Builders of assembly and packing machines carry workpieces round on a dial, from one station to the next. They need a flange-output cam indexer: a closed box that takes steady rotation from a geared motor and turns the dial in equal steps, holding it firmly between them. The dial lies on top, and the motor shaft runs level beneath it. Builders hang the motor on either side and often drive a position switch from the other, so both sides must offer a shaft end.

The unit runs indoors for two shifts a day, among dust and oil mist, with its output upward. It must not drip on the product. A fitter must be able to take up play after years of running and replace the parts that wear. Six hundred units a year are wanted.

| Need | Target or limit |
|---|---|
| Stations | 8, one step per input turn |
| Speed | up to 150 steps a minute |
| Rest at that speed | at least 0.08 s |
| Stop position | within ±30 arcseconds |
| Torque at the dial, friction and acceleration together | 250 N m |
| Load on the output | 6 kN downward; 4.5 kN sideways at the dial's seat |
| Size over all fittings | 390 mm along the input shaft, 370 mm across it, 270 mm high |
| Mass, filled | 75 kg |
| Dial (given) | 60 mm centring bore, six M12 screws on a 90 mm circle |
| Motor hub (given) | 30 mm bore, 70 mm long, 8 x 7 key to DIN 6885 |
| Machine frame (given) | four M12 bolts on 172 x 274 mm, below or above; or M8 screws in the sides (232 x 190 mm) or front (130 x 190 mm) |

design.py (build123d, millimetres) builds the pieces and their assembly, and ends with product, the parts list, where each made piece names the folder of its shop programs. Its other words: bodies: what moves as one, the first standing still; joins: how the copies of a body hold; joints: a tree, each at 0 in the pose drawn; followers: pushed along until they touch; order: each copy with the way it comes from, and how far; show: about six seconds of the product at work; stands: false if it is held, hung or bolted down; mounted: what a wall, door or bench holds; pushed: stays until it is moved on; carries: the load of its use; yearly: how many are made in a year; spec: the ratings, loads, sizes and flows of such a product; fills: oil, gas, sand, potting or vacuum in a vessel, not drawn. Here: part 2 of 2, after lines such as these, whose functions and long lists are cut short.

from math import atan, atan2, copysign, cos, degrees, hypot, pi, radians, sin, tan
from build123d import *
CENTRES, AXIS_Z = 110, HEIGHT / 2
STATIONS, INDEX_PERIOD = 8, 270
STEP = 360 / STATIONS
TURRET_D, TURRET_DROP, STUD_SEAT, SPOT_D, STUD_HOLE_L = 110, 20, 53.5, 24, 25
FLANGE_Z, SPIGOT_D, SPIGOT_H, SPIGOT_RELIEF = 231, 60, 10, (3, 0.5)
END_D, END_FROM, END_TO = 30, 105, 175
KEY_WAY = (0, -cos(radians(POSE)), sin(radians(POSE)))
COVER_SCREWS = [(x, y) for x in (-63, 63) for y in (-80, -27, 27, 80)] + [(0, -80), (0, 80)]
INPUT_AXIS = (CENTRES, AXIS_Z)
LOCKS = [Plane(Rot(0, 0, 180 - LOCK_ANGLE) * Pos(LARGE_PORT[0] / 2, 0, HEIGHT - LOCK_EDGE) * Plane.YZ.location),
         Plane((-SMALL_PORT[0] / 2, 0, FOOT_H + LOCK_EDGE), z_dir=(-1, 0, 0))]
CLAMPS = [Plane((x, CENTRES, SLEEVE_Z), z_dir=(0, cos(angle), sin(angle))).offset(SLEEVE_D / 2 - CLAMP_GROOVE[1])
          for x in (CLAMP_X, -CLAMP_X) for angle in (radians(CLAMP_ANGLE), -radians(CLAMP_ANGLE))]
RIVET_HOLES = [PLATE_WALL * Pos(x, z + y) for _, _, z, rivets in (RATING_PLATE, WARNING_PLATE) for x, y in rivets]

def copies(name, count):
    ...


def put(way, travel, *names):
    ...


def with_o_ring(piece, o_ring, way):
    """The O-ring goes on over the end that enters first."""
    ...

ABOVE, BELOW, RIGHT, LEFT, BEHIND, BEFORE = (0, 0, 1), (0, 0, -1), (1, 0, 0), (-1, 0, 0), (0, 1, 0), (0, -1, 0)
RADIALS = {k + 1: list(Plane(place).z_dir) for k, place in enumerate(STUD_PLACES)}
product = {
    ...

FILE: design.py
    "bodies": {
        "frame": ["Housing-1"],
        "input": ["Input shaft-1", "Cam-1", "Cam key-1", "Tab washer-1", "Locknut-1", *copies("Drive key", 2), *copies("Input bearing cone", 2)],
        "output": ["Output shaft-1", "Grease ring-1", "Upper bearing cone-1", "Lower bearing cone-1", *copies("Follower stud", STATIONS), *copies("Follower set screw", STATIONS)],
        **{f"roller {k}": [f"Follower roller-{k}"] for k in RADIALS},
    },
    "joins": [
        ["Upper bearing cone-1", "Output shaft-1", "press"], ["Lower bearing cone-1", "Output shaft-1", "press"],
        ["Output seal-1", "Upper retainer-1", "press"],
        *[[f"Input bearing cone-{k}", "Input shaft-1", "press"] for k in (1, 2)],
        *[[f"Input seal-{k}", f"Adjusting ring-{k}", "press"] for k in (1, 2)],
        *[[stud, "Output shaft-1", "press"] for stud in copies("Follower stud", STATIONS)],
        *[[key, "Input shaft-1", "press"] for key in ("Cam key-1", *copies("Drive key", 2))],
        *[[rivet, "Housing-1", "press"] for rivet in copies("Drive rivet", len(RIVET_HOLES))],
    ],
    # Retainers (turret height, preload) and rings (cam centring, preload) screw 1 in or out; the sleeves turn (centres 109.5 to 110.5).
    "joints": [
        {"name": "input", "type": "hinge", "on": "frame", "moves": "input", "at": [0, *INPUT_AXIS], "axis": RIGHT},
        {"name": "output", "type": "hinge", "on": "frame", "moves": "output", "at": [0, 0, AXIS_Z], "axis": ABOVE},
        *[{"name": f"roller {k}", "type": "hinge", "on": "output", "moves": f"roller {k}", "at": [STUD_SEAT * x, STUD_SEAT * y, AXIS_Z], "axis": [x, y, 0]} for k, (x, y, _) in RADIALS.items()],
    ],
    "followers": [{"joint": "output", "between": [roller, "Cam-1"], "pushed": True} for roller in copies("Follower roller", STATIONS)],
    "order": [
        {"put": ["Housing-1"]},
        # The sleeves go in by the rear window, and outward into their bores
        *[step for k, inward in ((1, LEFT), (2, RIGHT)) for step in (
            with_o_ring(f"Eccentric sleeve-{k}", f"Sleeve O-ring-{k}", inward),
            {"put": [f"@Eccentric sleeve-{k}"], "path": [[75 * v for v in inward], [0, 180, 0]]})],
        with_o_ring("Lower retainer-1", "Medium O-ring-1", BELOW),
        put(BELOW, 130, "@Lower retainer-1"),
        {"group": "turret", "steps": [
            {"put": ["Output shaft-1"]},
            *[put(way, 40, f"Follower stud-{k}", f"Follower roller-{k}") for k, way in RADIALS.items()],
            put(BELOW, 80, *copies("Follower set screw", STATIONS)),
            put(ABOVE, 80, "Grease ring-1"),
            put(ABOVE, 80, "Upper bearing cone-1", "Upper bearing cup-1"),
            put(BELOW, 30, "Lower bearing cone-1", "Lower bearing cup-1")]},
        put(ABOVE, 200, "@turret"),
        with_o_ring("Upper retainer-1", "Large O-ring-1", ABOVE),
        put(ABOVE, 130, "@Upper retainer-1"),
        # The cam goes in with the sleeves turned back, and its nut draws the shaft home
        {"group": "cam", "steps": [{"put": ["Cam-1"]}, put(LEFT, 20, "Tab washer-1"), put(LEFT, 20, "Locknut-1")]},
        put(BEHIND, 180, "@cam"),
        {"group": "keyed shaft", "steps": [{"put": ["Input shaft-1"]}, put(KEY_WAY, 20, "Cam key-1")]},
        put(RIGHT, 290, "@keyed shaft"),
        # The cones are warmed, and slide on without force
        *[step for k, way in ((1, RIGHT), (2, LEFT)) for step in (
            put(way, 130, f"Input bearing cone-{k}", f"Input bearing cup-{k}"),
            with_o_ring(f"Adjusting ring-{k}", f"Small O-ring-{k}", way),
            put(way, 130, f"@Adjusting ring-{k}"),
            put(way, 20, f"Ring set screw-{2 * k - 1}", f"Ring set screw-{2 * k}"),
            put(way, 100, f"Input seal-{k}"))],
        # Both sleeves are turned alike until the rib wedges between the rollers, and are then clamped
        *[put(clamp.z_dir, 60, f"Sleeve set screw-{k + 1}") for k, clamp in enumerate(CLAMPS)],
        *[put(lock.z_dir, 60, f"Lock screw-{k + 1}") for k, lock in enumerate(LOCKS)],
        put(KEY_WAY, 20, *copies("Drive key", 2)),
        put(LEFT, 20, "Drain plug-1", "Grease nipple-1"),
        put(ABOVE, 30, "Output seal-1"),
        put(BEHIND, 20, "Cover gasket-1"),
        put(BEHIND, 20, "Rear cover-1"),
        put(BEHIND, 30, *copies("Cover screw", len(COVER_SCREWS))),
        put(BEHIND, 20, "Sight glass-1", "Vent plug-1"),
        put(BEFORE, 20, "Rating plate-1", "Warning plate-1"),
        put(BEFORE, 20, *copies("Drive rivet", len(RIVET_HOLES))),
    ],
    "show": [{"move": {"input": 1440}, "seconds": 6, "steady": True}],
    "carries": [{"on": ["Output shaft-1"], "newtons": 7000}],
    "fills": [{"in": "Housing-1", "of": "mineral oil", "litres": 2.3}],
    "stands": False,
    "mounted": ["Housing-1"],
    "spec": {
        "size": [2 * END_TO, None, FLANGE_Z + SPIGOT_H],
        "grams": 65000,  # nominal, with its oil
        "mates": [["Input shaft-1", "keyed shaft 30", [END_FROM, *INPUT_AXIS], RIGHT], ["Input shaft-1", "keyed shaft 30", [-END_FROM, *INPUT_AXIS], LEFT],
                  ["Output shaft-1", "PCD 90"]],
        "work": [{"drive": "input", "by": "motor", "out": "output", "travel": STEP, "newtons": 300000, "rated": 120000}],
        "loads": [{"on": "Output shaft-1", "newtons": 5500, "way": RIGHT, "at": [0, 0, FLANGE_Z]}, {"joint": "input", "newton_metres": 235}],
    },
}
